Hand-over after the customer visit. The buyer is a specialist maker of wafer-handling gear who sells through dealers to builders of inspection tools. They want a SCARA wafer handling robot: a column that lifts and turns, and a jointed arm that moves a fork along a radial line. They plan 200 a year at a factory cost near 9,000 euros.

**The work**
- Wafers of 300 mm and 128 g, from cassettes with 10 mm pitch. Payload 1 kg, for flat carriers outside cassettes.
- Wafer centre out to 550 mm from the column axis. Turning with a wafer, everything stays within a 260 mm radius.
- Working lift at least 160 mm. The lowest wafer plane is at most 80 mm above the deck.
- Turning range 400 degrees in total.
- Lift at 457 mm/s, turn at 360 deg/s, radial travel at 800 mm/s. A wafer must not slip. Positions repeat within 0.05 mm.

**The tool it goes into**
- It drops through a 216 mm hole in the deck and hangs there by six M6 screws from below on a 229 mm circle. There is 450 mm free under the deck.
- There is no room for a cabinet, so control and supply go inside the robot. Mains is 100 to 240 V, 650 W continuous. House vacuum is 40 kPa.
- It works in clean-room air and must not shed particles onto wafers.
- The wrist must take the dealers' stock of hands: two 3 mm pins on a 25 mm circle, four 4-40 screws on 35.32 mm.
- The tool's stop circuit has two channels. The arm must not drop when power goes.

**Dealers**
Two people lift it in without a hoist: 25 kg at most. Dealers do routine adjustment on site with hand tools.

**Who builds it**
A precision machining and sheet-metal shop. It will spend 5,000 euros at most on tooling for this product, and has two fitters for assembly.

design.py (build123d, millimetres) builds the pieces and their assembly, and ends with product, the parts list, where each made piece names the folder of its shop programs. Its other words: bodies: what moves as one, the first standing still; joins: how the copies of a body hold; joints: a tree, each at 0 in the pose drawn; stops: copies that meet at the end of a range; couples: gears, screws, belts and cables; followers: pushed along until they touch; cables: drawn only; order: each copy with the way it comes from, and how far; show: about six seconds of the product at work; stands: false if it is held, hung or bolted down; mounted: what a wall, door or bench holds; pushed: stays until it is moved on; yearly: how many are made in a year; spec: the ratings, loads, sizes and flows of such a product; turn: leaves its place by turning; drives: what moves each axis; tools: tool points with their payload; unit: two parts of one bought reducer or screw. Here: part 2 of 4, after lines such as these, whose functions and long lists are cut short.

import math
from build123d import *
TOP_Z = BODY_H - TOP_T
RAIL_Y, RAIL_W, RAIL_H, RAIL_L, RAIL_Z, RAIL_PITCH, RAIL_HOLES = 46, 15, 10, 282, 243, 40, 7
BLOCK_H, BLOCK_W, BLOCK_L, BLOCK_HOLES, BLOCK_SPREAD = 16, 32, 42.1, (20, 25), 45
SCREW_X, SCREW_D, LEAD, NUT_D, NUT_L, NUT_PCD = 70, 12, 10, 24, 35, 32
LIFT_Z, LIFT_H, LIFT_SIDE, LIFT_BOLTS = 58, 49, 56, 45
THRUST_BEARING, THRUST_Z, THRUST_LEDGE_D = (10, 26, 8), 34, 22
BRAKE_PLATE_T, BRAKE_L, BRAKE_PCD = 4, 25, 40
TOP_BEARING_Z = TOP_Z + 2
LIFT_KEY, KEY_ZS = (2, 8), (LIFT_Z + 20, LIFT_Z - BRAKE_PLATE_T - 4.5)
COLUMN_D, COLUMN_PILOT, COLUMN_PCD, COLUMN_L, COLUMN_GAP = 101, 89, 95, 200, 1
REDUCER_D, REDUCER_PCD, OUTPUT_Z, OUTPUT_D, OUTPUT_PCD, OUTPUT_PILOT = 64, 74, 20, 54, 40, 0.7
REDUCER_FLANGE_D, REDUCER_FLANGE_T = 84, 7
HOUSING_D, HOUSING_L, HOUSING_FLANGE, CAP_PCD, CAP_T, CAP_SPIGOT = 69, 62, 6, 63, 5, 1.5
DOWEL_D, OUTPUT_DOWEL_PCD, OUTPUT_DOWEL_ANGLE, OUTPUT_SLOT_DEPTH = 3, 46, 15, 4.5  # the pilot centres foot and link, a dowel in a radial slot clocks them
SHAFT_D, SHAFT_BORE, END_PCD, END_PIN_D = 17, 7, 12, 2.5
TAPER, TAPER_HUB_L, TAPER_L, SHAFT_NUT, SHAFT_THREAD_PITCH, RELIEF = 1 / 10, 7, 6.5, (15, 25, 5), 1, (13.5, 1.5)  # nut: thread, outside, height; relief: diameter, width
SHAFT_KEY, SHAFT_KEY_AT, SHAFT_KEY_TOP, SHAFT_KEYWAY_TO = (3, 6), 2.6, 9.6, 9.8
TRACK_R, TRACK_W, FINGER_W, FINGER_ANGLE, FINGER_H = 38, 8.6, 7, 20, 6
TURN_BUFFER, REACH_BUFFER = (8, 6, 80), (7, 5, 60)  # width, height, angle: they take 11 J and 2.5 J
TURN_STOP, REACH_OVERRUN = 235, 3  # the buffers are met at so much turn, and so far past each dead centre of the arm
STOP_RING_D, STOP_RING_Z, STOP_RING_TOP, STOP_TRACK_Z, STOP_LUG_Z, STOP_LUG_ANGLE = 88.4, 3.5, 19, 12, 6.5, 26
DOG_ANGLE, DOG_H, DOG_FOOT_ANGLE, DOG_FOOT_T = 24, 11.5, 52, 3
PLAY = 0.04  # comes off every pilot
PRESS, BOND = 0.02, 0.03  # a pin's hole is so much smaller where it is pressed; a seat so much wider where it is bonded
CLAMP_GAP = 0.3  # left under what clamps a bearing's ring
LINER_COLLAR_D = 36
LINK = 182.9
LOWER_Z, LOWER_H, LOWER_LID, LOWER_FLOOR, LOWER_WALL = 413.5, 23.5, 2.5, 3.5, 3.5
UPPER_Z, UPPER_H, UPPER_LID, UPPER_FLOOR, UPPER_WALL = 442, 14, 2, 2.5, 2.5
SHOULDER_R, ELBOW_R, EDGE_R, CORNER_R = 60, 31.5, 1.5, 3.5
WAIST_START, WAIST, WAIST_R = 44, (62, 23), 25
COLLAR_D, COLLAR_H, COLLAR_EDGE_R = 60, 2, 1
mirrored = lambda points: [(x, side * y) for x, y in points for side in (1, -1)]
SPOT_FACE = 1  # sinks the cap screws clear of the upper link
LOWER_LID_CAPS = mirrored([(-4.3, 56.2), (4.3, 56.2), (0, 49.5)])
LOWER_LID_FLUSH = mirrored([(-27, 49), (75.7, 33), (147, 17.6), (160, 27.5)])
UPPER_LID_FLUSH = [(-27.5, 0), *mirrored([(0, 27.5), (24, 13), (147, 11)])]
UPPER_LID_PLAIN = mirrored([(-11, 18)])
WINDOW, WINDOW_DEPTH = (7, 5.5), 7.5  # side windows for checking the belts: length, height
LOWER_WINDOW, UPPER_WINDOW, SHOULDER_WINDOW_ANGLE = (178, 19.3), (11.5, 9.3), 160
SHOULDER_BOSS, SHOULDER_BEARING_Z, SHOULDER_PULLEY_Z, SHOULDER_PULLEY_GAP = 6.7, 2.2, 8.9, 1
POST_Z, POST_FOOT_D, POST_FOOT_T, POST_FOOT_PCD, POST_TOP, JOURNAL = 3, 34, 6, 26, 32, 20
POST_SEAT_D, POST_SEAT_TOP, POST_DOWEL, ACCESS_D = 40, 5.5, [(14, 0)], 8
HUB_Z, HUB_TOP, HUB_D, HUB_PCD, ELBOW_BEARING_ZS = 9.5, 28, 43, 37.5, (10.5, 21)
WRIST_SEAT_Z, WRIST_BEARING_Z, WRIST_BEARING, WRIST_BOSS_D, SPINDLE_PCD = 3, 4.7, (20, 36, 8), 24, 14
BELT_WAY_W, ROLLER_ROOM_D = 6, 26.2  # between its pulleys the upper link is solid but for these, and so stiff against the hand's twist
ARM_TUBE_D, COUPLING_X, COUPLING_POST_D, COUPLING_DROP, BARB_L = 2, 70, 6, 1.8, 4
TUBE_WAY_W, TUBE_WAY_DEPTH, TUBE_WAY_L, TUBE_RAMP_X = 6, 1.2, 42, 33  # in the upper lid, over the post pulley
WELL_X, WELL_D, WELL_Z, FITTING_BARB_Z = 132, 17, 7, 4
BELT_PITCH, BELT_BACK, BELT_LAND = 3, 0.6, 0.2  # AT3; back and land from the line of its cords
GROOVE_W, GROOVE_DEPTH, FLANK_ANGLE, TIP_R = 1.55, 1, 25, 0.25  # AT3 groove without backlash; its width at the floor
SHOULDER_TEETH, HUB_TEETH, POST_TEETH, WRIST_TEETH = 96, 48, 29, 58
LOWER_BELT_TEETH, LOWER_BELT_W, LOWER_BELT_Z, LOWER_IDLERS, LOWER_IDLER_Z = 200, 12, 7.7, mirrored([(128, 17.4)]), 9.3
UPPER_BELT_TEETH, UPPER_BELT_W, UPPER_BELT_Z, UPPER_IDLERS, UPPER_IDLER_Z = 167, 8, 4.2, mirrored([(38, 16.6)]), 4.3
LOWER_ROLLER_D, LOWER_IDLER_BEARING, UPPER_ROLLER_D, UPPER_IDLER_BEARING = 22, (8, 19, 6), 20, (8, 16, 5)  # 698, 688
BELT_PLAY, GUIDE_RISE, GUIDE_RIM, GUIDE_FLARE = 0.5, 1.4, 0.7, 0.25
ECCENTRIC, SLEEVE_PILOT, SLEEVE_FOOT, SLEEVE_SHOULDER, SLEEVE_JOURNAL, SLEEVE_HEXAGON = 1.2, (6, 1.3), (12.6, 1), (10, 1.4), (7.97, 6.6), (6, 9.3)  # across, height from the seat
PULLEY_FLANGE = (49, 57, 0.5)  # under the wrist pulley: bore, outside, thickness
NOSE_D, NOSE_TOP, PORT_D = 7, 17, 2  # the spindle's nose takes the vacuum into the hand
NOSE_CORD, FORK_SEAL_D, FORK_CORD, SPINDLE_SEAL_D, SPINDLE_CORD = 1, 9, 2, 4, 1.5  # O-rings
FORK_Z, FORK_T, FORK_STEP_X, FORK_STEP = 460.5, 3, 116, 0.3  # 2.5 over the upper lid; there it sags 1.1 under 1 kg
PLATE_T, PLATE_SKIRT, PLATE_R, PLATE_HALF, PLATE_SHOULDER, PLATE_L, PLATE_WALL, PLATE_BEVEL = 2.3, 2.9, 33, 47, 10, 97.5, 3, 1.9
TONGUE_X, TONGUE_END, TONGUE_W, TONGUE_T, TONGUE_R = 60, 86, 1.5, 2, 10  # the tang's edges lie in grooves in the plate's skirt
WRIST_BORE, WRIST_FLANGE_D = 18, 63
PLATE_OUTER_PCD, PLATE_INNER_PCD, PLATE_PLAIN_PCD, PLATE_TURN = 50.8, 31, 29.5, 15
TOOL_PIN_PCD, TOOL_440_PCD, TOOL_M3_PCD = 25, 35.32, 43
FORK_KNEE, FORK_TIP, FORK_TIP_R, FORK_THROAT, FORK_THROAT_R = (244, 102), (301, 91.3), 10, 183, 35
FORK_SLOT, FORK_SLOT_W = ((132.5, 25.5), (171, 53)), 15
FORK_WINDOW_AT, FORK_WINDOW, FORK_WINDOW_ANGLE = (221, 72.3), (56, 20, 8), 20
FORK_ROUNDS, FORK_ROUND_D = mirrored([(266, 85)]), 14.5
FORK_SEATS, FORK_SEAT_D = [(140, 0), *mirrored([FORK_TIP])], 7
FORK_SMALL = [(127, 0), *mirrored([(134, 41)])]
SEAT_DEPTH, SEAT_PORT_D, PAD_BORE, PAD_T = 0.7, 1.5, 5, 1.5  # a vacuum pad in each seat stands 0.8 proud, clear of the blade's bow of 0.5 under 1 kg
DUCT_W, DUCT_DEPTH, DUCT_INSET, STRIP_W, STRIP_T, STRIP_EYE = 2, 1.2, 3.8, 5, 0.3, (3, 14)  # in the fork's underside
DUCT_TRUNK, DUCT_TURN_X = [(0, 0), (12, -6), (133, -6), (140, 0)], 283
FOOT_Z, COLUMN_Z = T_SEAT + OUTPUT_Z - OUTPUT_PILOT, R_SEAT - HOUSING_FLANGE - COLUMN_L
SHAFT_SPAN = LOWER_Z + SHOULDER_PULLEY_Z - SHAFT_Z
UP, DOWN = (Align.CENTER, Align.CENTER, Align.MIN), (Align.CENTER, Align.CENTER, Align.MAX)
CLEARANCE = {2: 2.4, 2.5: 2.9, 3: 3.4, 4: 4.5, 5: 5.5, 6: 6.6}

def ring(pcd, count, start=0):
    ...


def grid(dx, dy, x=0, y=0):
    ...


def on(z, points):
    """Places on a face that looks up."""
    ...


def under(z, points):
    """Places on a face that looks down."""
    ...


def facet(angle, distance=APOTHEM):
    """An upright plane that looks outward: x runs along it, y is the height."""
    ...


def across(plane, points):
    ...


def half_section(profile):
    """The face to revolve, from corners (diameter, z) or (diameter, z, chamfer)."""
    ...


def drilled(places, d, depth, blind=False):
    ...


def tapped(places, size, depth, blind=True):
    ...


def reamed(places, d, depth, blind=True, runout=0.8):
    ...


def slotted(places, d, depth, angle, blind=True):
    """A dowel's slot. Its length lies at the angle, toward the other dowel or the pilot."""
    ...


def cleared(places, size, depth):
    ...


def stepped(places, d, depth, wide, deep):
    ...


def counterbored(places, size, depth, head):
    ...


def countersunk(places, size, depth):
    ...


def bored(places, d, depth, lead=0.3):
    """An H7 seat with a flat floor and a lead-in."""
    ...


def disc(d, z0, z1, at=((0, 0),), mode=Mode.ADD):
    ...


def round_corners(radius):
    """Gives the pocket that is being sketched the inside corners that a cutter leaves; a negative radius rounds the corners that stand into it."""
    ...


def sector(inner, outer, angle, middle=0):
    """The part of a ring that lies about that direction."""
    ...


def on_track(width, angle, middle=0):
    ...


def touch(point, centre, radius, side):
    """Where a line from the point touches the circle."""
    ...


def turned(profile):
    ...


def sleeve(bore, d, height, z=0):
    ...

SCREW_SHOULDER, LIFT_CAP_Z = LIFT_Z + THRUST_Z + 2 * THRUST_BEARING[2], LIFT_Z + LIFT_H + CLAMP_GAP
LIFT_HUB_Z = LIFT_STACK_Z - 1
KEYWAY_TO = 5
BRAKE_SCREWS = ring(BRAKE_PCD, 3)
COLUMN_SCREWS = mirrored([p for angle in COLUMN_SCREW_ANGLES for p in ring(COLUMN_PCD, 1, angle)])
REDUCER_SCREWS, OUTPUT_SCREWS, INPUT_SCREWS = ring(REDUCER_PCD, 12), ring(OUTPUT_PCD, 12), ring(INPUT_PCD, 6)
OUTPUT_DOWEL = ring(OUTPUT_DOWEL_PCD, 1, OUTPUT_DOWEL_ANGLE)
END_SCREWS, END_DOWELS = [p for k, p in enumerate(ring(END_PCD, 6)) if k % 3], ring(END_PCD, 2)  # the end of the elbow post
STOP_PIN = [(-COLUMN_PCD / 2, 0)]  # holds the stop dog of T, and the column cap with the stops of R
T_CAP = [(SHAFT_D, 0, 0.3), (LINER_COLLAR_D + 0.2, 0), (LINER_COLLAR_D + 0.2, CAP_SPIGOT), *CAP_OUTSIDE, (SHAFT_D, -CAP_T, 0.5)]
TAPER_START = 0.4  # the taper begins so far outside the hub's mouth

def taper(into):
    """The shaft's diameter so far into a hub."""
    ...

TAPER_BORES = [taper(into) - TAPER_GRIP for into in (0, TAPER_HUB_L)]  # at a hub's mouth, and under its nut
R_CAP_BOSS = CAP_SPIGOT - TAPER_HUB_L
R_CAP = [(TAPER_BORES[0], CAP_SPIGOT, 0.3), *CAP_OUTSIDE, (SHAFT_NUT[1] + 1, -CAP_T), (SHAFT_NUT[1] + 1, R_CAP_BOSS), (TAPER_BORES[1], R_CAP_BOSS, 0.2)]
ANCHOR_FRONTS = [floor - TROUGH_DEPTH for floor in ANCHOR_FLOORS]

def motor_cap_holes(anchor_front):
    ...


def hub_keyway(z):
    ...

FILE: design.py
def make_t_motor_cap():
    with BuildPart() as cap:
        revolve(half_section(T_CAP), Axis.Z)
        motor_cap_holes(ANCHOR_FRONTS[0])
    return cap.part


def make_r_motor_cap():
    with BuildPart() as cap:
        revolve(half_section(R_CAP), Axis.Z)
        motor_cap_holes(ANCHOR_FRONTS[1])
        hub_keyway(R_CAP_BOSS)
    return cap.part


LINER_L = CAP_T + HOUSING_L + OUTPUT_Z + 6
LINER_BORE, LINER_D = 14, SHAFT_D - 0.1
CABLE_LINER = [(LINER_BORE, LINER_L, 0.9), (LINER_D, LINER_L, 0.3), (LINER_D, CAP_T + CAP_SPIGOT), (LINER_COLLAR_D, CAP_T + CAP_SPIGOT), (LINER_COLLAR_D, CAP_T, 0.2), (LINER_D, CAP_T),
               (LINER_D, 0, 0.2), (LINER_BORE, 0, 0.9)]


def make_cable_liner():
    return turned(CABLE_LINER)


SHAFT_END, SHAFT_KEY_ZS, UNION_THREAD = TAPER_HUB_L + SHAFT_NUT[2], (-SHAFT_KEY_AT, SHAFT_SPAN + SHAFT_KEY_AT), (8, 5)


def shoulder_shaft_profile(relieved=True):
    """From the mouth of the lower hub."""
    relief = [(RELIEF[0], TAPER_L + RELIEF[1]), (RELIEF[0], TAPER_L)]
    thread = [(SHAFT_NUT[0], TAPER_L + RELIEF[1]), *relief] if relieved else [(SHAFT_NUT[0], TAPER_L)]
    end = [(SHAFT_BORE, SHAFT_END, 1), (SHAFT_NUT[0], SHAFT_END, 0.7), *thread, (taper(TAPER_L), TAPER_L), (taper(-TAPER_START), -TAPER_START)]
    return [(d, SHAFT_SPAN + z, *rest) for d, z, *rest in end] + [(d, -z, *rest) for d, z, *rest in reversed(end)]


def make_shoulder_shaft():
    with BuildPart() as shaft:
        revolve(half_section(shoulder_shaft_profile()), Axis.Z)
        with Locations(*[(SHAFT_KEY_TOP, 0, z) for z in SHAFT_KEY_ZS]):
            add(parallel_key(*SHAFT_KEY), mode=Mode.SUBTRACT)
        tapped(under(-SHAFT_END, [(0, 0)]), UNION_THREAD[0], UNION_THREAD[1] + 2)
    return shaft.part


# ================================================================ column
FOOT_T, FOOT_WEB = COLUMN_Z - FOOT_Z, OUTPUT_PILOT + 6
FINGER_IN, FINGER_OUT = 2 * TRACK_R - FINGER_W, 2 * TRACK_R + FINGER_W
COLUMN_FOOT = [(26, FOOT_WEB, 0.5), (82, FOOT_WEB), (82, FOOT_T + 3, 0.3), (COLUMN_PILOT - 2 * PLAY, FOOT_T + 3, 0.5), (COLUMN_PILOT - 2 * PLAY, FOOT_T), (COLUMN_D, FOOT_T, 0.3), (COLUMN_D, 0, 0.3),
               (FINGER_OUT, 0), (FINGER_OUT, -FINGER_H, 0.3), (FINGER_IN, -FINGER_H, 0.3), (FINGER_IN, 0), (OUTPUT_D, 0, 0.3), (OUTPUT_D, OUTPUT_PILOT), (26, OUTPUT_PILOT, 0.3)]


def make_column_foot():
    with BuildPart() as foot:
        revolve(half_section(COLUMN_FOOT), Axis.Z)
        extrude(on_track(FINGER_W + 2, 360 - FINGER_ANGLE, 180), -FINGER_H, mode=Mode.SUBTRACT)  # leaves the finger
        cleared(on(FOOT_WEB, OUTPUT_SCREWS), 3, FOOT_WEB - OUTPUT_PILOT)
        slotted(under(OUTPUT_PILOT, OUTPUT_DOWEL), DOWEL_D, OUTPUT_SLOT_DEPTH, -OUTPUT_DOWEL_ANGLE)
        cleared(on(FOOT_T, COLUMN_SCREWS), 3, FOOT_T)
    return foot.part


STOP_RING = [(REDUCER_D + 0.8, STOP_RING_TOP, 0.3), (STOP_RING_D, STOP_RING_TOP, 0.3), (STOP_RING_D, STOP_RING_TOP - 3.3), (COLUMN_D, STOP_RING_TOP - 3.3, 0.3), (COLUMN_D, STOP_LUG_Z, 0.3),
             (STOP_RING_D, STOP_LUG_Z), (STOP_RING_D, STOP_RING_Z, 0.3), (REDUCER_FLANGE_D + 0.15, STOP_RING_Z, 0.4), (REDUCER_FLANGE_D + 0.15, REDUCER_FLANGE_T), (81, REDUCER_FLANGE_T),
             (81, REDUCER_FLANGE_T + 3.5), (REDUCER_D + 0.8, REDUCER_FLANGE_T + 3.5, 0.3)]
STOP_RING_SWING = 180 - (STOP_LUG_ANGLE + DOG_ANGLE) / 2
TURN_FREE, REACH_FREE = 2 * (TURN_STOP - STOP_RING_SWING) + FINGER_ANGLE, 180 + 2 * REACH_OVERRUN + FINGER_ANGLE  # the angle between two buffers


def make_stop_ring():
    with BuildPart() as stop:
        revolve(half_section(STOP_RING), Axis.Z)
        with BuildSketch():  # what is milled away beside the lug
            add(sector(STOP_RING_D / 2, COLUMN_D, 360 - STOP_LUG_ANGLE, 180))
            round_corners(2.2)
        extrude(amount=STOP_TRACK_Z, mode=Mode.SUBTRACT)
        with BuildSketch(Plane.XY.offset(STOP_TRACK_Z)):  # the track, open toward the reducer
            add(sector(REDUCER_D / 4, TRACK_R + TRACK_W / 2, TURN_FREE + 2 * TURN_BUFFER[2]))
            round_corners(2.2)
        extrude(amount=STOP_RING_TOP, mode=Mode.SUBTRACT)
    return stop.part


def make_stop_dog():
    with BuildPart() as dog:
        extrude(sector(REDUCER_FLANGE_D / 2 + 0.5, COLUMN_D / 2, DOG_FOOT_ANGLE, 180), DOG_FOOT_T)
        extrude(sector(STOP_RING_D / 2 + 0.4, COLUMN_D / 2, DOG_ANGLE, 180), DOG_H)
        cleared(on(DOG_FOOT_T, COLUMN_SCREWS[-2:]), 3, DOG_FOOT_T)
        reamed(on(DOG_H, STOP_PIN), DOWEL_D, DOG_H, blind=False)
    return dog.part


TUBE_BORE = 88
COLUMN_TUBE = [(COLUMN_PILOT, COLUMN_L, 0.3), (COLUMN_D, COLUMN_L, 0.3), (COLUMN_D, 0, 0.3), (COLUMN_PILOT, 0, 0.3), (COLUMN_PILOT, 4), (TUBE_BORE, 5), (TUBE_BORE, COLUMN_L - 5), (COLUMN_PILOT, COLUMN_L - 4)]


def make_column_tube():
    with BuildPart() as tube:
        revolve(half_section(COLUMN_TUBE), Axis.Z)
        tapped(under(0, COLUMN_SCREWS) + on(COLUMN_L, COLUMN_SCREWS), 3, 9)
    return tube.part


COLUMN_CAP_H, COLUMN_CAP_LEDGE, REACH_TRACK_Z = 18, 3, 12.5
COLUMN_CAP = [(REDUCER_D + 0.8, COLUMN_CAP_H, 0.3), (88, COLUMN_CAP_H, 0.3), (88, COLUMN_CAP_LEDGE), (COLUMN_D, COLUMN_CAP_LEDGE, 0.5), (COLUMN_D, 0, 0.3), (84.3, 0, 0.3), (84.3, 7.5), (81, 10.6), (REDUCER_D + 0.8, 10.6, 0.3)]


def make_column_cap():
    with BuildPart() as cap:
        revolve(half_section(COLUMN_CAP), Axis.Z)
        with BuildSketch(Plane.XY.offset(REACH_TRACK_Z)):
            add(on_track(TRACK_W, REACH_FREE + 2 * REACH_BUFFER[2]))
            round_corners(2.2)
        extrude(amount=COLUMN_CAP_H, mode=Mode.SUBTRACT)
        cleared(on(COLUMN_CAP_LEDGE, COLUMN_SCREWS), 3, COLUMN_CAP_LEDGE)
        reamed(on(COLUMN_CAP_LEDGE, STOP_PIN), DOWEL_D, COLUMN_CAP_LEDGE, blind=False)
    return cap.part


# ================================================================ links
def tapered_outline(inset=0):
    lean = (SHOULDER_R - ELBOW_R) / LINK
    with BuildSketch() as outline:
        with BuildLine():
            big, small = [Vector(x + (r - inset) * lean, (r - inset) * math.sqrt(1 - lean ** 2)) for x, r in ((0, SHOULDER_R), (LINK, ELBOW_R))]
            ThreePointArc(big, (inset - SHOULDER_R, 0), (big.X, -big.Y))
            Line((big.X, -big.Y), (small.X, -small.Y))
            ThreePointArc((small.X, -small.Y), (LINK + ELBOW_R - inset, 0), small)
            Line(small, big)
        make_face()
    return outline.sketch


def waisted_outline(inset=0):
    flank = [(0, ELBOW_R), (WAIST_START, ELBOW_R), WAIST, touch(WAIST, (LINK, 0), ELBOW_R, -1)]
    with BuildSketch() as outline:
        with BuildLine():
            for side in (1, -1):
                FilletPolyline(*[(x, side * y) for x, y in flank], radius=WAIST_R)
            ThreePointArc(flank[0], (-ELBOW_R, 0), (0, -ELBOW_R))
            ThreePointArc(flank[-1], (LINK + ELBOW_R, 0), (flank[-1][0], -flank[-1][1]))
        make_face()
        if inset:
            offset(amount=-inset)
    return outline.sketch


def wall_bosses(points, width):
    """Takes from a pocket the bosses that reach in from its wall to the lid screws."""
    for x, y in points:
        with Locations(Location((x, y), math.copysign(90, y) if y else 180) * Pos(15, 0)):
            SlotCenterToCenter(30, width, mode=Mode.SUBTRACT)


def groove(start, end, width, floor):
    """Along a link's middle, open above."""
    with BuildSketch(Plane.XY.offset(floor)) as plan:
        SlotCenterPoint(((start + end) / 2, 0), (end, 0), width)
    extrude(plan.sketch, LOWER_H, mode=Mode.SUBTRACT)


def idler_seats(sleeves, floor, top):
    disc(SLEEVE_FOOT[0], floor, top, sleeves)
    stepped(on(top, sleeves), CLEARANCE[4], top, SLEEVE_PILOT[0], SLEEVE_PILOT[1] + 0.2)
    countersunk(under(0, sleeves), 4, top)


def belt_runs(first, second, idlers, roller_d):
    """A belt round two pulleys a link apart, drawn in by an idler on the back of each run: the middle and radius of each wheel, and the way in which the belt leaves it."""
    (x, y), behind = idlers[0], -(roller_d / 2 + BELT_BACK)
    wheels = [(Vector(0, 0), pitch_radius(first)), (Vector(x, -y), behind), (Vector(LINK, 0), pitch_radius(second)), (Vector(x, y), behind)]
    return wheels, [(b - a).normalized().rotate(Axis.Z, -math.degrees(math.asin((rb - ra) / (b - a).length))) for (a, ra), (b, rb) in zip(wheels, wheels[1:] + wheels[:1])]


def belt_line(runs, out):
    """The closed line that runs so far outside a belt's cords."""
    wheels, ways = runs
    spot = lambda k, way: wheels[k % 4][0] + way.rotate(Axis.Z, -90) * (wheels[k % 4][1] + out)
    start = Vector(-wheels[0][1] - out, 0)
    edges = [Edge.make_tangent_arc(start, (0, -1, 0), spot(0, ways[0]))]
    for k, way in enumerate(ways):
        edges += [Edge.make_line(spot(k, way), spot(k + 1, way)), Edge.make_tangent_arc(spot(k + 1, way), way, spot(k + 1, ways[k + 1]) if k < 3 else start)]
    return Wire(edges)


def side_window(at, side):
    with BuildSketch(Plane.XZ) as window:
        with Locations(at):
            SlotOverall(*WINDOW)
    return Pos(0, side * (ELBOW_R - WINDOW_DEPTH), 0) * window.sketch


POST_FOOT_SCREWS, SHOULDER_SCREW_Z, COUPLING_Z = ring(POST_FOOT_PCD, 4, 45), SHOULDER_BOSS - 2, LOWER_H - COUPLING_DROP
LOWER_SLEEVES, UPPER_SLEEVES = [[(x + ECCENTRIC, y) for x, y in idlers] for idlers in (LOWER_IDLERS, UPPER_IDLERS)]

def make_lower_link():
    with BuildPart() as link:
        extrude(tapered_outline(), LOWER_H)
        fillet(link.faces().sort_by(Axis.Z)[0].edges(), EDGE_R)
        with BuildSketch(Plane.XY.offset(LOWER_FLOOR)):
            add(tapered_outline(LOWER_WALL))
            wall_bosses(mirrored([(0, 55)]), 16)
            wall_bosses([p for p in LOWER_LID_FLUSH if abs(p[1]) > 20], 6)
            round_corners(CORNER_R)
            with Locations(*[p for p in LOWER_LID_FLUSH if abs(p[1]) < 20]):
                Circle(3, mode=Mode.SUBTRACT)
        extrude(amount=LOWER_H, mode=Mode.SUBTRACT)
        disc(COUPLING_POST_D, LOWER_FLOOR, LOWER_H, [(COUPLING_X, 0)])  # the lid keeps the tube's coupling in its groove
        groove(COUPLING_X - COUPLING_POST_D, COUPLING_X + COUPLING_POST_D, ARM_TUBE_D, COUPLING_Z - ARM_TUBE_D / 2)
        disc(52, LOWER_FLOOR, SHOULDER_BOSS)
        disc(32, LOWER_FLOOR, SHOULDER_PULLEY_Z - SHOULDER_PULLEY_GAP)
        idler_seats(LOWER_SLEEVES, LOWER_FLOOR, LOWER_IDLER_Z)
        disc(POST_SEAT_D, LOWER_FLOOR, POST_SEAT_TOP, [(LINK, 0)])  # the elbow post's seat; its groove grips the vacuum tube under the hub
        groove(LINK - POST_SEAT_D / 2 - ARM_TUBE_D, LINK - POST_FOOT_D / 2 + ARM_TUBE_D, ARM_TUBE_D, LOWER_FLOOR)
        extrude(on_track(FINGER_W, FINGER_ANGLE, 180), -FINGER_H)
        disc(23, 0, LOWER_H, mode=Mode.SUBTRACT)
        bored(under(0, [(0, 0)]), OUTPUT_D, OUTPUT_PILOT)
        bored(under(OUTPUT_PILOT, [(0, 0)]), 26 + BOND, SHOULDER_BEARING_Z + 5 - OUTPUT_PILOT)  # 6803
        bored(on(POST_SEAT_TOP, [(LINK, 0)]), POST_FOOT_D, POST_SEAT_TOP - POST_Z)
        counterbored(on(SHOULDER_BOSS, OUTPUT_SCREWS), 3, SHOULDER_BOSS, SHOULDER_BOSS - SHOULDER_SCREW_Z)
        slotted(under(OUTPUT_PILOT, OUTPUT_DOWEL), DOWEL_D, OUTPUT_SLOT_DEPTH, -OUTPUT_DOWEL_ANGLE)
        reamed(under(0, [(LINK + x, y) for x, y in POST_DOWEL]), END_PIN_D, POST_Z, blind=False)
        countersunk(under(0, [(LINK + x, y) for x, y in POST_FOOT_SCREWS]), 3, POST_Z)
        tapped(under(0, [(LINK, 0)]), ACCESS_D, POST_Z, blind=False)  # a new tube is led round the corner under the post through this
        tapped(on(LOWER_H, LOWER_LID_CAPS), 2.5, 7.5)
        tapped(on(LOWER_H, LOWER_LID_FLUSH), 2, 6.5)
        extrude(side_window(LOWER_WINDOW, 1), 10, dir=(0, 1, 0), mode=Mode.SUBTRACT)
        drilled(across(facet(SHOULDER_WINDOW_ANGLE, SHOULDER_R), [(0, LOWER_WINDOW[1])]), WINDOW[1], LOWER_WALL + 0.5)
    return link.part


def make_lower_lid():
    with BuildPart() as lid:
        extrude(tapered_outline(), LOWER_LID)
        fillet(lid.faces().sort_by(Axis.Z)[-1].edges(), EDGE_R)
        disc(HUB_D + 1, 0, LOWER_LID, [(LINK, 0)], Mode.SUBTRACT)  # unscrewed, the lid swings about the hub and bares the idlers
        counterbored(on(LOWER_LID, LOWER_LID_CAPS), 2.5, LOWER_LID, SPOT_FACE)
        countersunk(on(LOWER_LID, LOWER_LID_FLUSH), 2, LOWER_LID)
    return lid.part


HUB_SCREWS, HUB_DOWEL, SPINDLE_SCREWS = ring(HUB_PCD, 6), ring(HUB_PCD, 1, 30), [p for k, p in enumerate(ring(SPINDLE_PCD, 6)) if k % 3]
HUB_SEAT = LOWER_Z + HUB_TOP - UPPER_Z
OVER_PULLEY_Z, UPPER_TUBE_Z = UPPER_H + TUBE_WAY_DEPTH - ARM_TUBE_D / 2, WELL_Z + FITTING_BARB_Z  # the tube's middle
TUBE_GROOVES = [(ELBOW_R - UPPER_WALL - ARM_TUBE_D, TUBE_RAMP_X + ARM_TUBE_D, OVER_PULLEY_Z - ARM_TUBE_D / 2), (TUBE_RAMP_X + ARM_TUBE_D, WELL_X, UPPER_TUBE_Z - ARM_TUBE_D / 2)]  # from, to, floor


def link_duct(width):
    with BuildSketch() as plan:
        SlotCenterPoint(((WELL_X + LINK) / 2, 0), (LINK, 0), width)
    return plan.sketch


def upper_pocket():
    runs = belt_runs(POST_TEETH, WRIST_TEETH, UPPER_IDLERS, UPPER_ROLLER_D)
    with BuildSketch() as pocket:
        add(Face(belt_line(runs, BELT_WAY_W / 2 - BELT_BACK), [belt_line(runs, -BELT_WAY_W / 2 - BELT_BACK)]))
        add(waisted_outline(UPPER_WALL), mode=Mode.INTERSECT)
        with Locations((0, 0), (LINK, 0)):
            Circle(ELBOW_R - UPPER_WALL)
        wall_bosses([p for p in UPPER_LID_FLUSH if p[0] < LINK / 2], 4.4)
        with Locations(*UPPER_SLEEVES):
            Circle(ROLLER_ROOM_D / 2)
        round_corners(-EDGE_R)
        round_corners(2.2)
    return pocket.sketch


def make_upper_link():
    with BuildPart() as link:
        extrude(waisted_outline(), UPPER_H)
        fillet(link.faces().sort_by(Axis.Z)[0].edges(), EDGE_R)
        disc(COLLAR_D, -COLLAR_H, 0)
        fillet(link.faces().sort_by(Axis.Z)[0].edges(), COLLAR_EDGE_R)
        extrude(Pos(0, 0, UPPER_FLOOR) * upper_pocket(), UPPER_H, dir=(0, 0, 1), mode=Mode.SUBTRACT)
        idler_seats(UPPER_SLEEVES, UPPER_FLOOR, UPPER_IDLER_Z)
        disc(WRIST_BOSS_D, UPPER_FLOOR, WRIST_BEARING_Z, [(LINK, 0)])
        bored(on(WRIST_BEARING_Z, [(LINK, 0)]), JOURNAL, WRIST_BEARING_Z - WRIST_SEAT_Z)
        for start, end, floor in TUBE_GROOVES:
            groove(start, end, ARM_TUBE_D, floor)
        disc(WELL_D, WELL_Z, UPPER_H, [(WELL_X, 0)], Mode.SUBTRACT)
        tapped(on(WELL_Z, [(WELL_X, 0)]), 3, 3.5)
        extrude(link_duct(STRIP_W), STRIP_T, dir=(0, 0, 1), mode=Mode.SUBTRACT)
        extrude(link_duct(DUCT_W), DUCT_DEPTH, dir=(0, 0, 1), mode=Mode.SUBTRACT)
        drilled(under(DUCT_DEPTH, [(WELL_X, 0), (LINK, 0)]), SEAT_PORT_D, WRIST_SEAT_Z - DUCT_DEPTH)
        disc(29, -COLLAR_H, UPPER_FLOOR, mode=Mode.SUBTRACT)
        bored(under(-COLLAR_H, [(0, 0)]), HUB_D, COLLAR_H + HUB_SEAT)
        countersunk(on(UPPER_FLOOR, HUB_SCREWS), 2.5, UPPER_FLOOR - HUB_SEAT)
        reamed(on(UPPER_FLOOR, HUB_DOWEL), END_PIN_D, UPPER_FLOOR - HUB_SEAT, blind=False)
        countersunk(under(0, [(LINK + x, y) for x, y in SPINDLE_SCREWS]), 2.5, WRIST_SEAT_Z)
        tapped(on(UPPER_H, UPPER_LID_FLUSH), 2, 7)
        extrude(side_window(UPPER_WINDOW, -1), 10, dir=(0, -1, 0), mode=Mode.SUBTRACT)
    return link.part


def make_link_duct_cover():  # bonded flush in the upper link's underside
    with BuildPart() as strip:
        extrude(link_duct(STRIP_W - 0.2), STRIP_T, dir=(0, 0, 1))
    return strip.part


def make_upper_lid():
    with BuildPart() as lid:
        extrude(waisted_outline(), UPPER_LID)
        fillet(lid.faces().sort_by(Axis.Z)[-1].edges(), EDGE_R)
        disc(WRIST_FLANGE_D + 1, 0, UPPER_LID, [(LINK, 0)], Mode.SUBTRACT)  # ends at the wrist flange
        with Locations((LINK - 18, 0, 0)):
            Box(LINK, LINK, UPPER_LID, align=(Align.MIN, Align.CENTER, Align.MIN), mode=Mode.SUBTRACT)
        with BuildSketch():
            SlotCenterPoint((TUBE_WAY_L / 2, 0), (TUBE_WAY_L, 0), TUBE_WAY_W)
        extrude(amount=TUBE_WAY_DEPTH, mode=Mode.SUBTRACT)
        countersunk(on(UPPER_LID, UPPER_LID_FLUSH), 2, UPPER_LID)
        drilled(on(UPPER_LID, UPPER_LID_PLAIN), 2.5, UPPER_LID)
    return lid.part


# ================================================================ pulleys and pivots
def pitch_radius(teeth):
    return teeth * BELT_PITCH / math.tau


def tip_diameter(teeth):
    return round(2 * (pitch_radius(teeth) - BELT_LAND), 2)


def root_diameter(teeth):
    return tip_diameter(teeth) - 2 * GROOVE_DEPTH


def toothed(teeth, z0, z1):
    """Sets a pulley's teeth on its root circle, with a groove on the x axis."""
    root, tip, half = root_diameter(teeth) / 2, tip_diameter(teeth) / 2, math.pi / teeth
    foot = Vector(root, -GROOVE_W / 2).rotate(Axis.Z, math.degrees(half))
    flank = Vector(1, 0).rotate(Axis.Z, math.degrees(half) - FLANK_ANGLE)
    below, crest = [foot + flank * ((x - foot.X) / flank.X) for x in (root - 0.2, tip)]
    with BuildSketch(Plane.XY.offset(z0)) as rim:
        with BuildSketch(mode=Mode.PRIVATE) as tooth:
            Polygon((below.X, -below.Y), (crest.X, -crest.Y), (crest.X, crest.Y), (below.X, below.Y), align=None)
            fillet(tooth.vertices().group_by(Axis.X)[-1], TIP_R)
        with PolarLocations(0, teeth, math.degrees(half)):
            add(tooth.sketch)
    extrude(rim.sketch, z1 - z0)


LOWER_TEETH_ZS, WRIST_TEETH_ZS = [(z - BELT_PLAY, z + w + BELT_PLAY) for z, w in ((LOWER_BELT_Z, LOWER_BELT_W), (UPPER_BELT_Z, UPPER_BELT_W))]
POST_TEETH_ZS = (WRIST_TEETH_ZS[0], UPPER_BELT_Z + UPPER_BELT_W)  # 1 under the vacuum tube
SHOULDER_PULLEY_WEB = SHOULDER_PULLEY_Z + TAPER_HUB_L
SHOULDER_PULLEY = [(TAPER_BORES[1], SHOULDER_PULLEY_WEB, 0.2), (76, SHOULDER_PULLEY_WEB), (76, LOWER_TEETH_ZS[1], 0.5), (root_diameter(SHOULDER_TEETH), LOWER_TEETH_ZS[1]),
                   (root_diameter(SHOULDER_TEETH), LOWER_TEETH_ZS[0]), (76, LOWER_TEETH_ZS[0], 0.5), (76, SHOULDER_PULLEY_Z), (TAPER_BORES[0], SHOULDER_PULLEY_Z, 0.3)]


def make_shoulder_pulley():
    with BuildPart() as pulley:
        revolve(half_section(SHOULDER_PULLEY), Axis.Z)
        toothed(SHOULDER_TEETH, *LOWER_TEETH_ZS)
        hub_keyway(SHOULDER_PULLEY_Z)
    return pulley.part


ELBOW_HUB = [(32 + BOND, HUB_TOP, 0.3), (HUB_D - PLAY, HUB_TOP, 0.3), (HUB_D - PLAY, LOWER_TEETH_ZS[1]), (root_diameter(HUB_TEETH), LOWER_TEETH_ZS[1]), (root_diameter(HUB_TEETH), LOWER_TEETH_ZS[0]),
             (POST_FOOT_D + 1, LOWER_TEETH_ZS[0], 0.3), (POST_FOOT_D + 1, HUB_Z), (29, HUB_Z), (29, ELBOW_BEARING_ZS[0]), (32 + BOND, ELBOW_BEARING_ZS[0])]


def make_elbow_hub():
    with BuildPart() as hub:
        revolve(half_section(ELBOW_HUB), Axis.Z)
        toothed(HUB_TEETH, *LOWER_TEETH_ZS)
        tapped(on(HUB_TOP, HUB_SCREWS), 2.5, 6)
        reamed(on(HUB_TOP, HUB_DOWEL), END_PIN_D - PRESS, 3.5)
    return hub.part


SPACER_H = ELBOW_BEARING_ZS[1] - ELBOW_BEARING_ZS[0] - 7
OUTER_SPACER = [(29, SPACER_H), (31.9, SPACER_H, 0.2), (31.9, 0, 0.2), (29, 0)]
PRELOAD = 0.04
INNER_SPACER = [(JOURNAL + 0.1, SPACER_H - PRELOAD, 0.2), (23, SPACER_H - PRELOAD), (23, 0), (JOURNAL + 0.1, 0, 0.2)]


def make_outer_spacer():
    return turned(OUTER_SPACER)


def make_inner_spacer():
    return turned(INNER_SPACER)


POST_END = POST_TOP - CLAMP_GAP
ELBOW_POST = [(SHAFT_BORE, POST_END, 0.3), (JOURNAL - 0.01, POST_END, 0.4), (JOURNAL - 0.01, ELBOW_BEARING_ZS[0]), (23, ELBOW_BEARING_ZS[0]), (23, POST_Z + POST_FOOT_T),
              (POST_FOOT_D - PLAY, POST_Z + POST_FOOT_T, 0.3), (POST_FOOT_D - PLAY, POST_Z, 0.3), (SHAFT_BORE, POST_Z, 0.3)]
TUBE_SLOT_W, TUBE_SLOT_H = 4, 4


def make_elbow_post():
    with BuildPart() as pillar:
        revolve(half_section(ELBOW_POST), Axis.Z)
        with Locations((0, 0, POST_Z)):
            Box(POST_FOOT_D, TUBE_SLOT_W, TUBE_SLOT_H, align=(Align.MAX, Align.CENTER, Align.MIN), mode=Mode.SUBTRACT)
        tapped(on(POST_Z + POST_FOOT_T, POST_FOOT_SCREWS), 3, POST_FOOT_T, blind=False)
        reamed(under(POST_Z, POST_DOWEL), END_PIN_D - PRESS, POST_FOOT_T, blind=False)
        tapped(on(POST_END, END_SCREWS), 2.5, 6.5)
        reamed(on(POST_END, END_DOWELS), END_PIN_D - PRESS, 3.5)
    return pillar.part


POST_PULLEY_WEB, POST_SEAT = 8, LOWER_Z + POST_TOP - UPPER_Z
POST_PULLEY = [(SHAFT_BORE, POST_PULLEY_WEB, 1), (18, POST_PULLEY_WEB), (18, POST_TEETH_ZS[1], 0.5), (root_diameter(POST_TEETH), POST_TEETH_ZS[1]), (root_diameter(POST_TEETH), POST_TEETH_ZS[0]),
               (23.4, POST_TEETH_ZS[0]), (23.4, HUB_SEAT), (JOURNAL, HUB_SEAT, 0.3), (JOURNAL, POST_SEAT), (SHAFT_BORE, POST_SEAT)]


def make_post_pulley():
    with BuildPart() as pulley:
        revolve(half_section(POST_PULLEY), Axis.Z)
        toothed(POST_TEETH, *POST_TEETH_ZS)
        cleared(on(POST_PULLEY_WEB, END_SCREWS), 2.5, POST_PULLEY_WEB - POST_SEAT)
        reamed(on(POST_PULLEY_WEB, END_DOWELS), END_PIN_D, POST_PULLEY_WEB - POST_SEAT, blind=False)
    return pulley.part


WRIST_BEARING_TOP = WRIST_BEARING_Z + WRIST_BEARING[2]
WRIST_PULLEY_TOP, WRIST_PULLEY_FOOT, WRIST_FLANGE_SEAT_D = WRIST_BEARING_TOP - 1, WRIST_TEETH_ZS[0] - PULLEY_FLANGE[2], 48
WRIST_PULLEY = [(WRIST_BEARING[1] + BOND, WRIST_PULLEY_TOP, 0.3), (WRIST_FLANGE_SEAT_D + 0.6, WRIST_PULLEY_TOP), (WRIST_FLANGE_SEAT_D + 0.6, WRIST_TEETH_ZS[1]), (root_diameter(WRIST_TEETH), WRIST_TEETH_ZS[1]),
                (root_diameter(WRIST_TEETH), WRIST_TEETH_ZS[0]), (PULLEY_FLANGE[0] - BOND, WRIST_TEETH_ZS[0]), (PULLEY_FLANGE[0] - BOND, WRIST_PULLEY_FOOT),
                (32, WRIST_PULLEY_FOOT), (32, WRIST_BEARING_Z), (WRIST_BEARING[1] + BOND, WRIST_BEARING_Z)]
TOOL_PIN_ANGLE = PLATE_TURN + 30
TOOL_M3, TOOL_PINS = ring(TOOL_M3_PCD, 8, PLATE_TURN + 22.5), ring(TOOL_PIN_PCD, 2, TOOL_PIN_ANGLE)
PLATE_OUTER, PLATE_INNER = ring(PLATE_OUTER_PCD, 4, PLATE_TURN), ring(PLATE_INNER_PCD, 4, PLATE_TURN)


def make_wrist_pulley():
    with BuildPart() as pulley:
        revolve(half_section(WRIST_PULLEY), Axis.Z)
        toothed(WRIST_TEETH, *WRIST_TEETH_ZS)
        tapped(on(WRIST_PULLEY_TOP, TOOL_M3), 3, WRIST_PULLEY_TOP - WRIST_PULLEY_FOOT, blind=False)
    return pulley.part


SPINDLE_FOOT, SPINDLE_TOP = WRIST_SEAT_Z + CLAMP_GAP, WRIST_BEARING_TOP + 1.5
SPINDLE_SEAL_SEAT = (SPINDLE_SEAL_D + 2 * SPINDLE_CORD, WRIST_SEAT_Z + 0.8 * SPINDLE_CORD)  # an O-ring under its foot seals it on the link's duct, squeezed by 20%
WRIST_SPINDLE = [(PORT_D, NOSE_TOP), (NOSE_D, NOSE_TOP, 0.5), (NOSE_D, SPINDLE_TOP), (23, SPINDLE_TOP, 0.3), (23, WRIST_BEARING_TOP), (JOURNAL - 0.01, WRIST_BEARING_TOP),
                 (JOURNAL - 0.01, SPINDLE_FOOT, 0.3), (PORT_D, SPINDLE_FOOT)]


def make_wrist_spindle():
    with BuildPart() as spindle:
        revolve(half_section(WRIST_SPINDLE), Axis.Z)
        disc(SPINDLE_SEAL_SEAT[0], SPINDLE_FOOT, SPINDLE_SEAL_SEAT[1], mode=Mode.SUBTRACT)
        tapped(under(SPINDLE_FOOT, SPINDLE_SCREWS), 2.5, 6)
    return spindle.part


# One O-ring turns with the flange on the spindle's nose, squeezed by 15%; another seals the fork on it, squeezed by 25%. Its underside is the belt's upper guide.
WRIST_FLANGE_T, WRIST_FLANGE_WEB, WRIST_GUIDE_Z = FORK_Z - UPPER_Z - WRIST_PULLEY_TOP, 2.9, WRIST_TEETH_ZS[1] + 0.1 - WRIST_PULLEY_TOP
NOSE_SEAL_SEAT, FORK_SEAL_SEAT = (NOSE_D + 1.7 * NOSE_CORD, WRIST_FLANGE_WEB + 1.2), (FORK_SEAL_D + 2 * FORK_CORD, WRIST_FLANGE_T - 0.75 * FORK_CORD)
WRIST_FLANGE = [(NOSE_D + 0.2, FORK_SEAL_SEAT[1]), FORK_SEAL_SEAT, (FORK_SEAL_SEAT[0], WRIST_FLANGE_T), (WRIST_FLANGE_D, WRIST_FLANGE_T, 0.3), (WRIST_FLANGE_D, 2.7), (PULLEY_FLANGE[1], 2.7),
                (PULLEY_FLANGE[1], WRIST_GUIDE_Z + GUIDE_FLARE), (PULLEY_FLANGE[1] - 2 * GUIDE_RISE, WRIST_GUIDE_Z), (WRIST_FLANGE_SEAT_D, WRIST_GUIDE_Z), (WRIST_FLANGE_SEAT_D, 0),
                (WRIST_BEARING[1], 0, 0.3), (WRIST_BEARING[1], 1.1), (34, 1.1), (34, WRIST_FLANGE_WEB), (NOSE_SEAL_SEAT[0], WRIST_FLANGE_WEB, 0.2), NOSE_SEAL_SEAT, (NOSE_D + 0.2, NOSE_SEAL_SEAT[1])]


def make_wrist_flange():
    with BuildPart() as flange:
        revolve(half_section(WRIST_FLANGE), Axis.Z)
        countersunk(on(WRIST_FLANGE_T, TOOL_M3), 3, WRIST_FLANGE_T)
        for points, size in ((PLATE_OUTER, 2.5), (PLATE_INNER, 2), (ring(TOOL_440_PCD, 4, PLATE_TURN + 45), 2.845)):
            tapped(on(WRIST_FLANGE_T, points), size, WRIST_FLANGE_T, blind=False)
        reamed(on(WRIST_FLANGE_T, TOOL_PINS), 3 - PRESS, WRIST_FLANGE_T, blind=False)
    return flange.part


IDLER_SLEEVE = [(0, SLEEVE_FOOT[1]), SLEEVE_FOOT, (SLEEVE_FOOT[0], 0, 0.2), (SLEEVE_PILOT[0] - PLAY, 0), (SLEEVE_PILOT[0] - PLAY, -SLEEVE_PILOT[1], 0.3), (0, -SLEEVE_PILOT[1])]


def make_idler_sleeve():  # about the axis of its screw
    with BuildPart() as eccentric:
        revolve(half_section(IDLER_SLEEVE), Axis.Z)
        for d, top in (SLEEVE_SHOULDER, SLEEVE_JOURNAL):
            disc(d, SLEEVE_FOOT[1], top, [(-ECCENTRIC, 0)])
        with BuildSketch(Plane.XY.offset(SLEEVE_JOURNAL[1])):
            with Locations((-ECCENTRIC, 0)):
                RegularPolygon(SLEEVE_HEXAGON[0] / 2, 6, major_radius=False)
        extrude(amount=SLEEVE_HEXAGON[1] - SLEEVE_JOURNAL[1])
        tapped(under(-SLEEVE_PILOT[1], [(0, 0)]), 4, 6.1)
    return eccentric.part


def roller_profile(d, bearing, belt_z, belt_w):
    """From the sleeve's seat. A lip lies on the bearing's outer ring, and leaves room for a socket on the hexagon."""
    low, high, rim, bore, lip = belt_z - BELT_PLAY, belt_z + belt_w + BELT_PLAY, d + 2 * GUIDE_RISE, bearing[1] + BOND, SLEEVE_SHOULDER[1] + bearing[2]
    return [(bearing[1] - 1.6, high + GUIDE_RIM), (rim, high + GUIDE_RIM), (rim, high + GUIDE_FLARE), (d, high), (d, low), (rim, low - GUIDE_FLARE), (rim, low - GUIDE_RIM),
            (bore, low - GUIDE_RIM, 0.3), (bore, lip), (bearing[1] - 1.6, lip)]


LOWER_ROLLER = roller_profile(LOWER_ROLLER_D, LOWER_IDLER_BEARING, LOWER_BELT_Z - LOWER_IDLER_Z, LOWER_BELT_W)
UPPER_ROLLER = roller_profile(UPPER_ROLLER_D, UPPER_IDLER_BEARING, UPPER_BELT_Z - UPPER_IDLER_Z, UPPER_BELT_W)


def make_lower_roller():
    return turned(LOWER_ROLLER)


def make_upper_roller():
    return turned(UPPER_ROLLER)


# ================================================================ wrist plate and fork
def plate_outline(inset=0, front=PLATE_L):
    shoulder = (PLATE_SHOULDER, PLATE_HALF)
    back = touch(shoulder, (0, 0), PLATE_R, 1)
    with BuildSketch() as outline:
        with BuildLine():
            Polyline(back, shoulder, (front + inset, PLATE_HALF), (front + inset, -PLATE_HALF), (PLATE_SHOULDER, -PLATE_HALF), (back[0], -back[1]))
            ThreePointArc((back[0], -back[1]), (-PLATE_R, 0), back)
        make_face()
        fillet(outline.vertices().filter_by_position(Axis.X, PLATE_SHOULDER - 1, PLATE_SHOULDER + 1), 10)
        if inset:
            offset(amount=-inset)
    return outline.sketch


def tongues(end, play=0):
    with BuildSketch() as both:
        for x, y in mirrored([(TONGUE_X, PLATE_HALF - PLATE_WALL + TONGUE_W - TONGUE_R)]):
            SlotCenterPoint(((x + end) / 2, y), (end, y), 2 * (TONGUE_R - play))
    return both.sketch


def make_wrist_plate():  # slid onto the fork's tang from behind and bonded to it, so that the two bend as one
    with BuildPart() as plate:
        extrude(plate_outline(), PLATE_T)
        chamfer(plate.edges().group_by(Axis.Z)[-1].sort_by(Axis.X)[-1], PLATE_BEVEL)
        extrude(plate_outline(), -PLATE_SKIRT)
        extrude(plate_outline(PLATE_WALL, PLATE_L + 1), -PLATE_SKIRT, mode=Mode.SUBTRACT)  # takes the fork's tang
        extrude(tongues(PLATE_L), -TONGUE_T, mode=Mode.SUBTRACT)
        disc(WRIST_BORE, 0, PLATE_T, mode=Mode.SUBTRACT)
        countersunk(on(PLATE_T, PLATE_OUTER), 2.5, PLATE_T)
        countersunk(on(PLATE_T, PLATE_INNER), 2, PLATE_T)
        drilled(on(PLATE_T, ring(PLATE_PLAIN_PCD, 4, PLATE_TURN + 45)), 2.5, PLATE_T)
    return plate.part


PRONG_LEAN = math.asin((FORK_THROAT_R + FORK_TIP_R) / math.dist((FORK_THROAT, 0), FORK_TIP))
PRONG_NORMAL = Vector(0, 1).rotate(Axis.Z, math.degrees(math.atan2(FORK_TIP[1], FORK_TIP[0] - FORK_THROAT) - PRONG_LEAN))  # of a prong's inner edge
TANG_HALF = PLATE_HALF - PLATE_WALL - 0.2


def duct_lines():
    """From the wrist past the first seat to the throat, round it, and along each prong's inner edge to its seat."""
    bottom, start = (FORK_THROAT - FORK_THROAT_R - DUCT_INSET, 0), Vector(FORK_THROAT, 0) + PRONG_NORMAL * (FORK_THROAT_R + DUCT_INSET)
    prong = [(start.X, start.Y), (DUCT_TURN_X, start.Y - (DUCT_TURN_X - start.X) * PRONG_NORMAL.X / PRONG_NORMAL.Y), FORK_TIP]
    with BuildLine() as lines:
        for points in ([*DUCT_TRUNK, bottom], prong, [(x, -y) for x, y in prong]):
            Polyline(*points)
        ThreePointArc(prong[0], bottom, (start.X, -start.Y))
    return lines.edges()


def duct(width, eye):
    with BuildSketch() as plan:
        for line in duct_lines():
            SlotArc(line, width) if line.geom_type == GeomType.CIRCLE else SlotCenterPoint(line @ 0.5, line @ 1, width)
        Circle(eye / 2)
    return plan.sketch


def duct_cover_outline():
    with BuildSketch() as outline:
        add(duct(STRIP_W - 0.2, STRIP_EYE[1] - 0.2))
        Circle(STRIP_EYE[0] / 2, mode=Mode.SUBTRACT)
    return outline.sketch


def make_duct_cover():  # bonded flush in the fork's underside
    with BuildPart() as strip:
        extrude(duct_cover_outline(), STRIP_T, dir=(0, 0, 1))
    return strip.part


def make_fork():
    throat, tip = Vector(FORK_THROAT, 0) + PRONG_NORMAL * FORK_THROAT_R, Vector(*FORK_TIP) - PRONG_NORMAL * FORK_TIP_R
    root, blade = PLATE_L + 0.3, FORK_T - FORK_STEP
    with BuildPart() as fork:
        with BuildSketch():
            with BuildLine():
                outer = touch(FORK_KNEE, FORK_TIP, FORK_TIP_R, -1)
                Polyline((root, 0), (root, PLATE_HALF), FORK_KNEE, outer)
                ThreePointArc(outer, (FORK_TIP[0] + FORK_TIP_R, FORK_TIP[1]), tip)
                Line(tip, throat)
                RadiusArc(throat, (FORK_THROAT - FORK_THROAT_R, 0), -FORK_THROAT_R)
                Line((FORK_THROAT - FORK_THROAT_R, 0), (root, 0))
            make_face()
            SlotCenterPoint((Vector(*FORK_SLOT[0]) + Vector(*FORK_SLOT[1])) / 2, FORK_SLOT[1], FORK_SLOT_W, mode=Mode.SUBTRACT)
            with Locations(FORK_WINDOW_AT):
                RectangleRounded(*FORK_WINDOW, rotation=FORK_WINDOW_ANGLE, mode=Mode.SUBTRACT)
            mirror(about=Plane.XZ)
            add(plate_outline(PLATE_HALF - TANG_HALF, root))  # tang
            with Locations(*mirrored([(root - 2.5, TANG_HALF)])):  # reliefs at its root
                Circle(2.5, mode=Mode.SUBTRACT)
            with Locations(*FORK_ROUNDS):
                Circle(FORK_ROUND_D / 2, mode=Mode.SUBTRACT)
        extrude(amount=FORK_T, dir=(0, 0, 1))
        extrude(Pos(0, 0, FORK_T) * tongues(TONGUE_END, 0.1), 0.05 - TONGUE_T)
        disc(WRIST_BORE, FORK_T - 1, FORK_T, mode=Mode.SUBTRACT)
        extrude(duct(STRIP_W, STRIP_EYE[1]), STRIP_T, dir=(0, 0, 1), mode=Mode.SUBTRACT)
        extrude(duct(DUCT_W, DUCT_W), DUCT_DEPTH, dir=(0, 0, 1), mode=Mode.SUBTRACT)
        with Locations((FORK_STEP_X, 0, FORK_T)):  # the wafer lies in front of this step
            Box(2 * LINK, 2 * LINK, FORK_STEP, align=(Align.MIN, Align.CENTER, Align.MAX), mode=Mode.SUBTRACT)
        stepped(on(blade, FORK_SEATS), SEAT_PORT_D, blade - DUCT_DEPTH, FORK_SEAT_D, SEAT_DEPTH)
        drilled(on(blade, FORK_SMALL), 2.9, FORK_T)
        cleared(on(FORK_T, PLATE_OUTER), 2.5, FORK_T)
        cleared(on(FORK_T, PLATE_INNER), 2, FORK_T)
        reamed(on(FORK_T, TOOL_PINS[:1]), 3, FORK_T, blind=False)
        slotted(on(FORK_T, TOOL_PINS[1:]), 3, FORK_T, TOOL_PIN_ANGLE, blind=False)
    return fork.part


# ================================================================ standard parts
KEY_SIZE = {2: 1.3, 2.5: 2, 3: 2.5, 4: 3, 5: 4}


def screw(head, size, length, top, socket, socket_depth=None):
    with BuildPart() as piece:
        revolve(half_section([(0, top), *head, (size, -length, 0.1 * size), (0, -length)]), Axis.Z)
        with BuildSketch(Plane.XY.offset(top)):
            RegularPolygon(socket / 2, 6, major_radius=False)
        extrude(amount=-(socket_depth or 0.4 * size), mode=Mode.SUBTRACT)
    return piece.part


def cap_screw(size, length):
    head = {2.5: 4.5, 3: 5.5, 4: 7, 5: 8.5}[size]
    return screw([(head, size, 0.1 * size), (head, 0), (size, 0)], size, length, size, KEY_SIZE[size])


def countersunk_screw(size, length):
    return screw([(2.24 * size, 0), (size, -0.62 * size)], size, length, 0, 0.6 * size)

def button_screw(size, length):
    head, high = 1.9 * size, 0.55 * size
    with BuildPart() as piece:
        with BuildSketch(Plane.XZ):
            with BuildLine():
                Polyline((0.45 * size, high), (0, high), (0, -length), (0.4 * size, -length), (size / 2, 0.1 * size - length), (size / 2, 0), (head / 2, 0), (head / 2, 0.15 * high))
                RadiusArc((head / 2, 0.15 * high), (0.45 * size, high), -size)
            make_face()
        revolve(axis=Axis.Z)
        with BuildSketch(Plane.XY.offset(high)):
            RegularPolygon(size / 3, 6, major_radius=False)
        extrude(amount=-0.35 * size, mode=Mode.SUBTRACT)
    return piece.part


def pan_screw(length):
    size, head, high = 3, 5.6, 2.4  # ISO 7045
    with BuildPart() as piece:
        with BuildSketch(Plane.XZ):
            with BuildLine():
                Polyline((1.6, high), (0, high), (0, -length), (0.4 * size, -length), (size / 2, 0.1 * size - length), (size / 2, 0), (head / 2, 0), (head / 2, 1))
                RadiusArc((head / 2, 1), (1.6, high), -size)
            make_face()
        revolve(axis=Axis.Z)
        for plane in (Plane.XZ, Plane.YZ):  # cross recess
            with BuildSketch(plane):
                Polygon((-1.5, high), (-0.5, 0.7), (0.5, 0.7), (1.5, high), align=None)
            extrude(amount=0.3, both=True, mode=Mode.SUBTRACT)
    return piece.part


def hexagon(flats, z0, z1):
    with BuildSketch(Plane.XY.offset(z0)) as section:
        RegularPolygon(flats / 2, 6, major_radius=False, rotation=30)
    extrude(section.sketch, z1 - z0)


def block(w, h, z0, z1, radius=0, at=((0, 0),), mode=Mode.ADD):
    with BuildSketch(Plane.XY.offset(z0)) as section:
        with Locations(*at):
            RectangleRounded(w, h, radius) if radius else Rectangle(w, h)
    extrude(section.sketch, z1 - z0, mode=mode)


def nut(size, flats, height):
    with BuildPart() as piece:
        hexagon(flats, 0, height)
        disc(size, 0, height, mode=Mode.SUBTRACT)
    return piece.part


LOCK_NUT_H = 9.2


def lock_nut():
    with BuildPart() as piece:
        hexagon(13, 0, 6.8)
        disc(12.2, 0, LOCK_NUT_H)
        disc(8, 0, LOCK_NUT_H, mode=Mode.SUBTRACT)
    return piece.part


def shaft_nut():
    thread, outside, height = SHAFT_NUT
    with BuildPart() as piece:
        revolve(half_section([(thread, height), (outside, height, 1), (outside, 0, 0.3), (thread, 0)]), Axis.Z)
        with PolarLocations(outside / 2, 4):
            Box(4, 4, height, align=UP, mode=Mode.SUBTRACT)
    return piece.part


def dowel(d, length):
    return turned([(0, length), (d, length, 0.1 * d), (d, 0, 0.1 * d), (0, 0)])


def bearing(bore, outside, width):
    """Inner and outer ring."""
    race = bore + 0.32 * (outside - bore)
    return sleeve(bore, race, width), turned([(race + 0.1, width - 0.3), (outside - race + bore, width - 0.3), (outside - race + bore, width), (outside, width), (outside, 0),
                                              (outside - race + bore, 0), (outside - race + bore, 0.3), (race + 0.1, 0.3)])


def crossed_roller_bearing():
    bore, outside, width = WRIST_BEARING
    race = lambda d, ridge: [(d, width), (d, width / 2 + 2), (ridge, width / 2), (d, width / 2 - 2), (d, 0)]
    return turned([(bore, width, 0.3), *race(27.4, 31.4), (bore, 0, 0.3)]), turned([(outside, width, 0.3), *race(27.8, 31.8), (outside, 0, 0.3)])


def parallel_key(width, length):
    with BuildPart() as key:
        with BuildSketch(Plane.YZ):
            SlotOverall(length, width, rotation=90)
        extrude(amount=-width)
    return key.part


def rail_section(play=0):
    with BuildSketch() as section:
        Rectangle(RAIL_W + play, RAIL_H + play / 2, align=(Align.CENTER, Align.MIN))
        with Locations((0, 7)), GridLocations(RAIL_W + 1.6 + play, 0, 2, 1):
            Rectangle(4, 2.4 - play, mode=Mode.SUBTRACT)
    return section.sketch


def rail():  # its length along y, its underside on z = 0
    with BuildPart() as bar:
        extrude(Plane.XZ * rail_section(), RAIL_L / 2, both=True)
        holes = [(0, RAIL_PITCH * (k - RAIL_HOLES // 2)) for k in range(RAIL_HOLES)]
        disc(3.5, 0, RAIL_H, holes, Mode.SUBTRACT)
        disc(6, RAIL_H - 4.5, RAIL_H, holes, Mode.SUBTRACT)
    return bar.part


BLOCK_THREADS = grid(BLOCK_HOLES[1], BLOCK_HOLES[0])


def rail_block():
    with BuildPart() as runner:
        block(BLOCK_W, 26.7, 4, BLOCK_H)
        block(BLOCK_W - 1, BLOCK_L, 4, BLOCK_H - 0.5)
        extrude(Plane.XZ * rail_section(0.1), BLOCK_L, both=True, mode=Mode.SUBTRACT)
        disc(3, BLOCK_H - 4, BLOCK_H, BLOCK_THREADS, Mode.SUBTRACT)
    return runner.part


SCREW_TOP, SCREW_END, SCREW_JOURNAL_Z = TOP_BEARING_Z + 6.8, 19, LIFT_Z + THRUST_Z + CLAMP_GAP
LOCK_NUT_Z = LIFT_Z + LIFT_HUB_Z
THREAD_END = LOCK_NUT_Z - LOCK_NUT_H - 1.5
KEY_TOPS = (KEYWAY_TO - 0.2, KEYWAY_TO - 1.2)


def ball_screw():  # ends machined to order
    with BuildPart() as spindle:
        revolve(half_section([(0, SCREW_TOP), (8, SCREW_TOP, 0.3), (8, TOP_BEARING_Z), (SCREW_D, TOP_BEARING_Z), (SCREW_D, SCREW_SHOULDER), (10, SCREW_SHOULDER), (10, SCREW_JOURNAL_Z, 0.3),
                              (8, SCREW_JOURNAL_Z), (8, THREAD_END, 0.4), (6, THREAD_END), (6, SCREW_END, 0.4), (0, SCREW_END)]), Axis.Z)
        disc(5, SCREW_TOP - 10, SCREW_TOP, mode=Mode.SUBTRACT)
        block(SCREW_D, 2, TOP_Z - 14, TOP_Z - 6, at=mirrored([(0, SCREW_D / 2)]), mode=Mode.SUBTRACT)  # spanner flats, above the nut's travel
        disc(3, SCREW_END, SCREW_END + 8, mode=Mode.SUBTRACT)
        with Locations(*[(x, 0, z) for x, z in zip(KEY_TOPS, KEY_ZS)]):
            add(parallel_key(*LIFT_KEY), mode=Mode.SUBTRACT)
    return spindle.part


def ball_nut():
    with BuildPart() as piece:
        disc(40, 0, 10)
        block(30, 40, 0, 10, mode=Mode.INTERSECT)
        disc(NUT_D - 0.02, -NUT_L, 0)
        disc(SCREW_D, -NUT_L, 10, mode=Mode.SUBTRACT)
        disc(4.5, 0, 10, ring(NUT_PCD, 4, 45) + ring(NUT_PCD, 2, 90), Mode.SUBTRACT)
    return piece.part


def stator(outside, bore, stack, overhang, rim):
    with BuildPart() as piece:
        disc(outside, 0, stack)
        disc(outside - 2 * rim - 2, -overhang, stack + overhang)
        disc(bore + 2, -overhang, 0, mode=Mode.SUBTRACT)
        disc(bore + 2, stack, stack + overhang, mode=Mode.SUBTRACT)
        disc(bore, 0, stack, mode=Mode.SUBTRACT)
    return piece.part


def brake_body():  # hangs from z = 0
    with BuildPart() as piece:
        disc(46, -BRAKE_L, -4.05)
        disc(5, -BRAKE_L, 0, BRAKE_SCREWS)
        disc(11.5, -BRAKE_L, 0, mode=Mode.SUBTRACT)
        disc(3.2, -BRAKE_L, 0, BRAKE_SCREWS, Mode.SUBTRACT)
    return piece.part


def brake_disc():
    with BuildPart() as piece:
        disc(33, -4, -0.05)
        disc(10.5, -8.5, -0.05)
        disc(6, -8.5, 0, mode=Mode.SUBTRACT)
        block(4, LIFT_KEY[0], -8.5, 0, at=[(2, 0)], mode=Mode.SUBTRACT)
    return piece.part


def lift_encoder():
    with BuildPart() as piece:
        disc(46, -2, 0)
        disc(32, -13, 0)
        disc(14.4, -13, 0, mode=Mode.SUBTRACT)
        disc(3.2, -2, 0, BRAKE_SCREWS, Mode.SUBTRACT)
    return piece.part


def lift_encoder_hub():  # a cup that one screw holds on the shaft's end
    return turned([(6.02, 9, 0.3), (14, 9), (14, -2), (3.2, -2), (3.2, 0), (6.02, 0)])
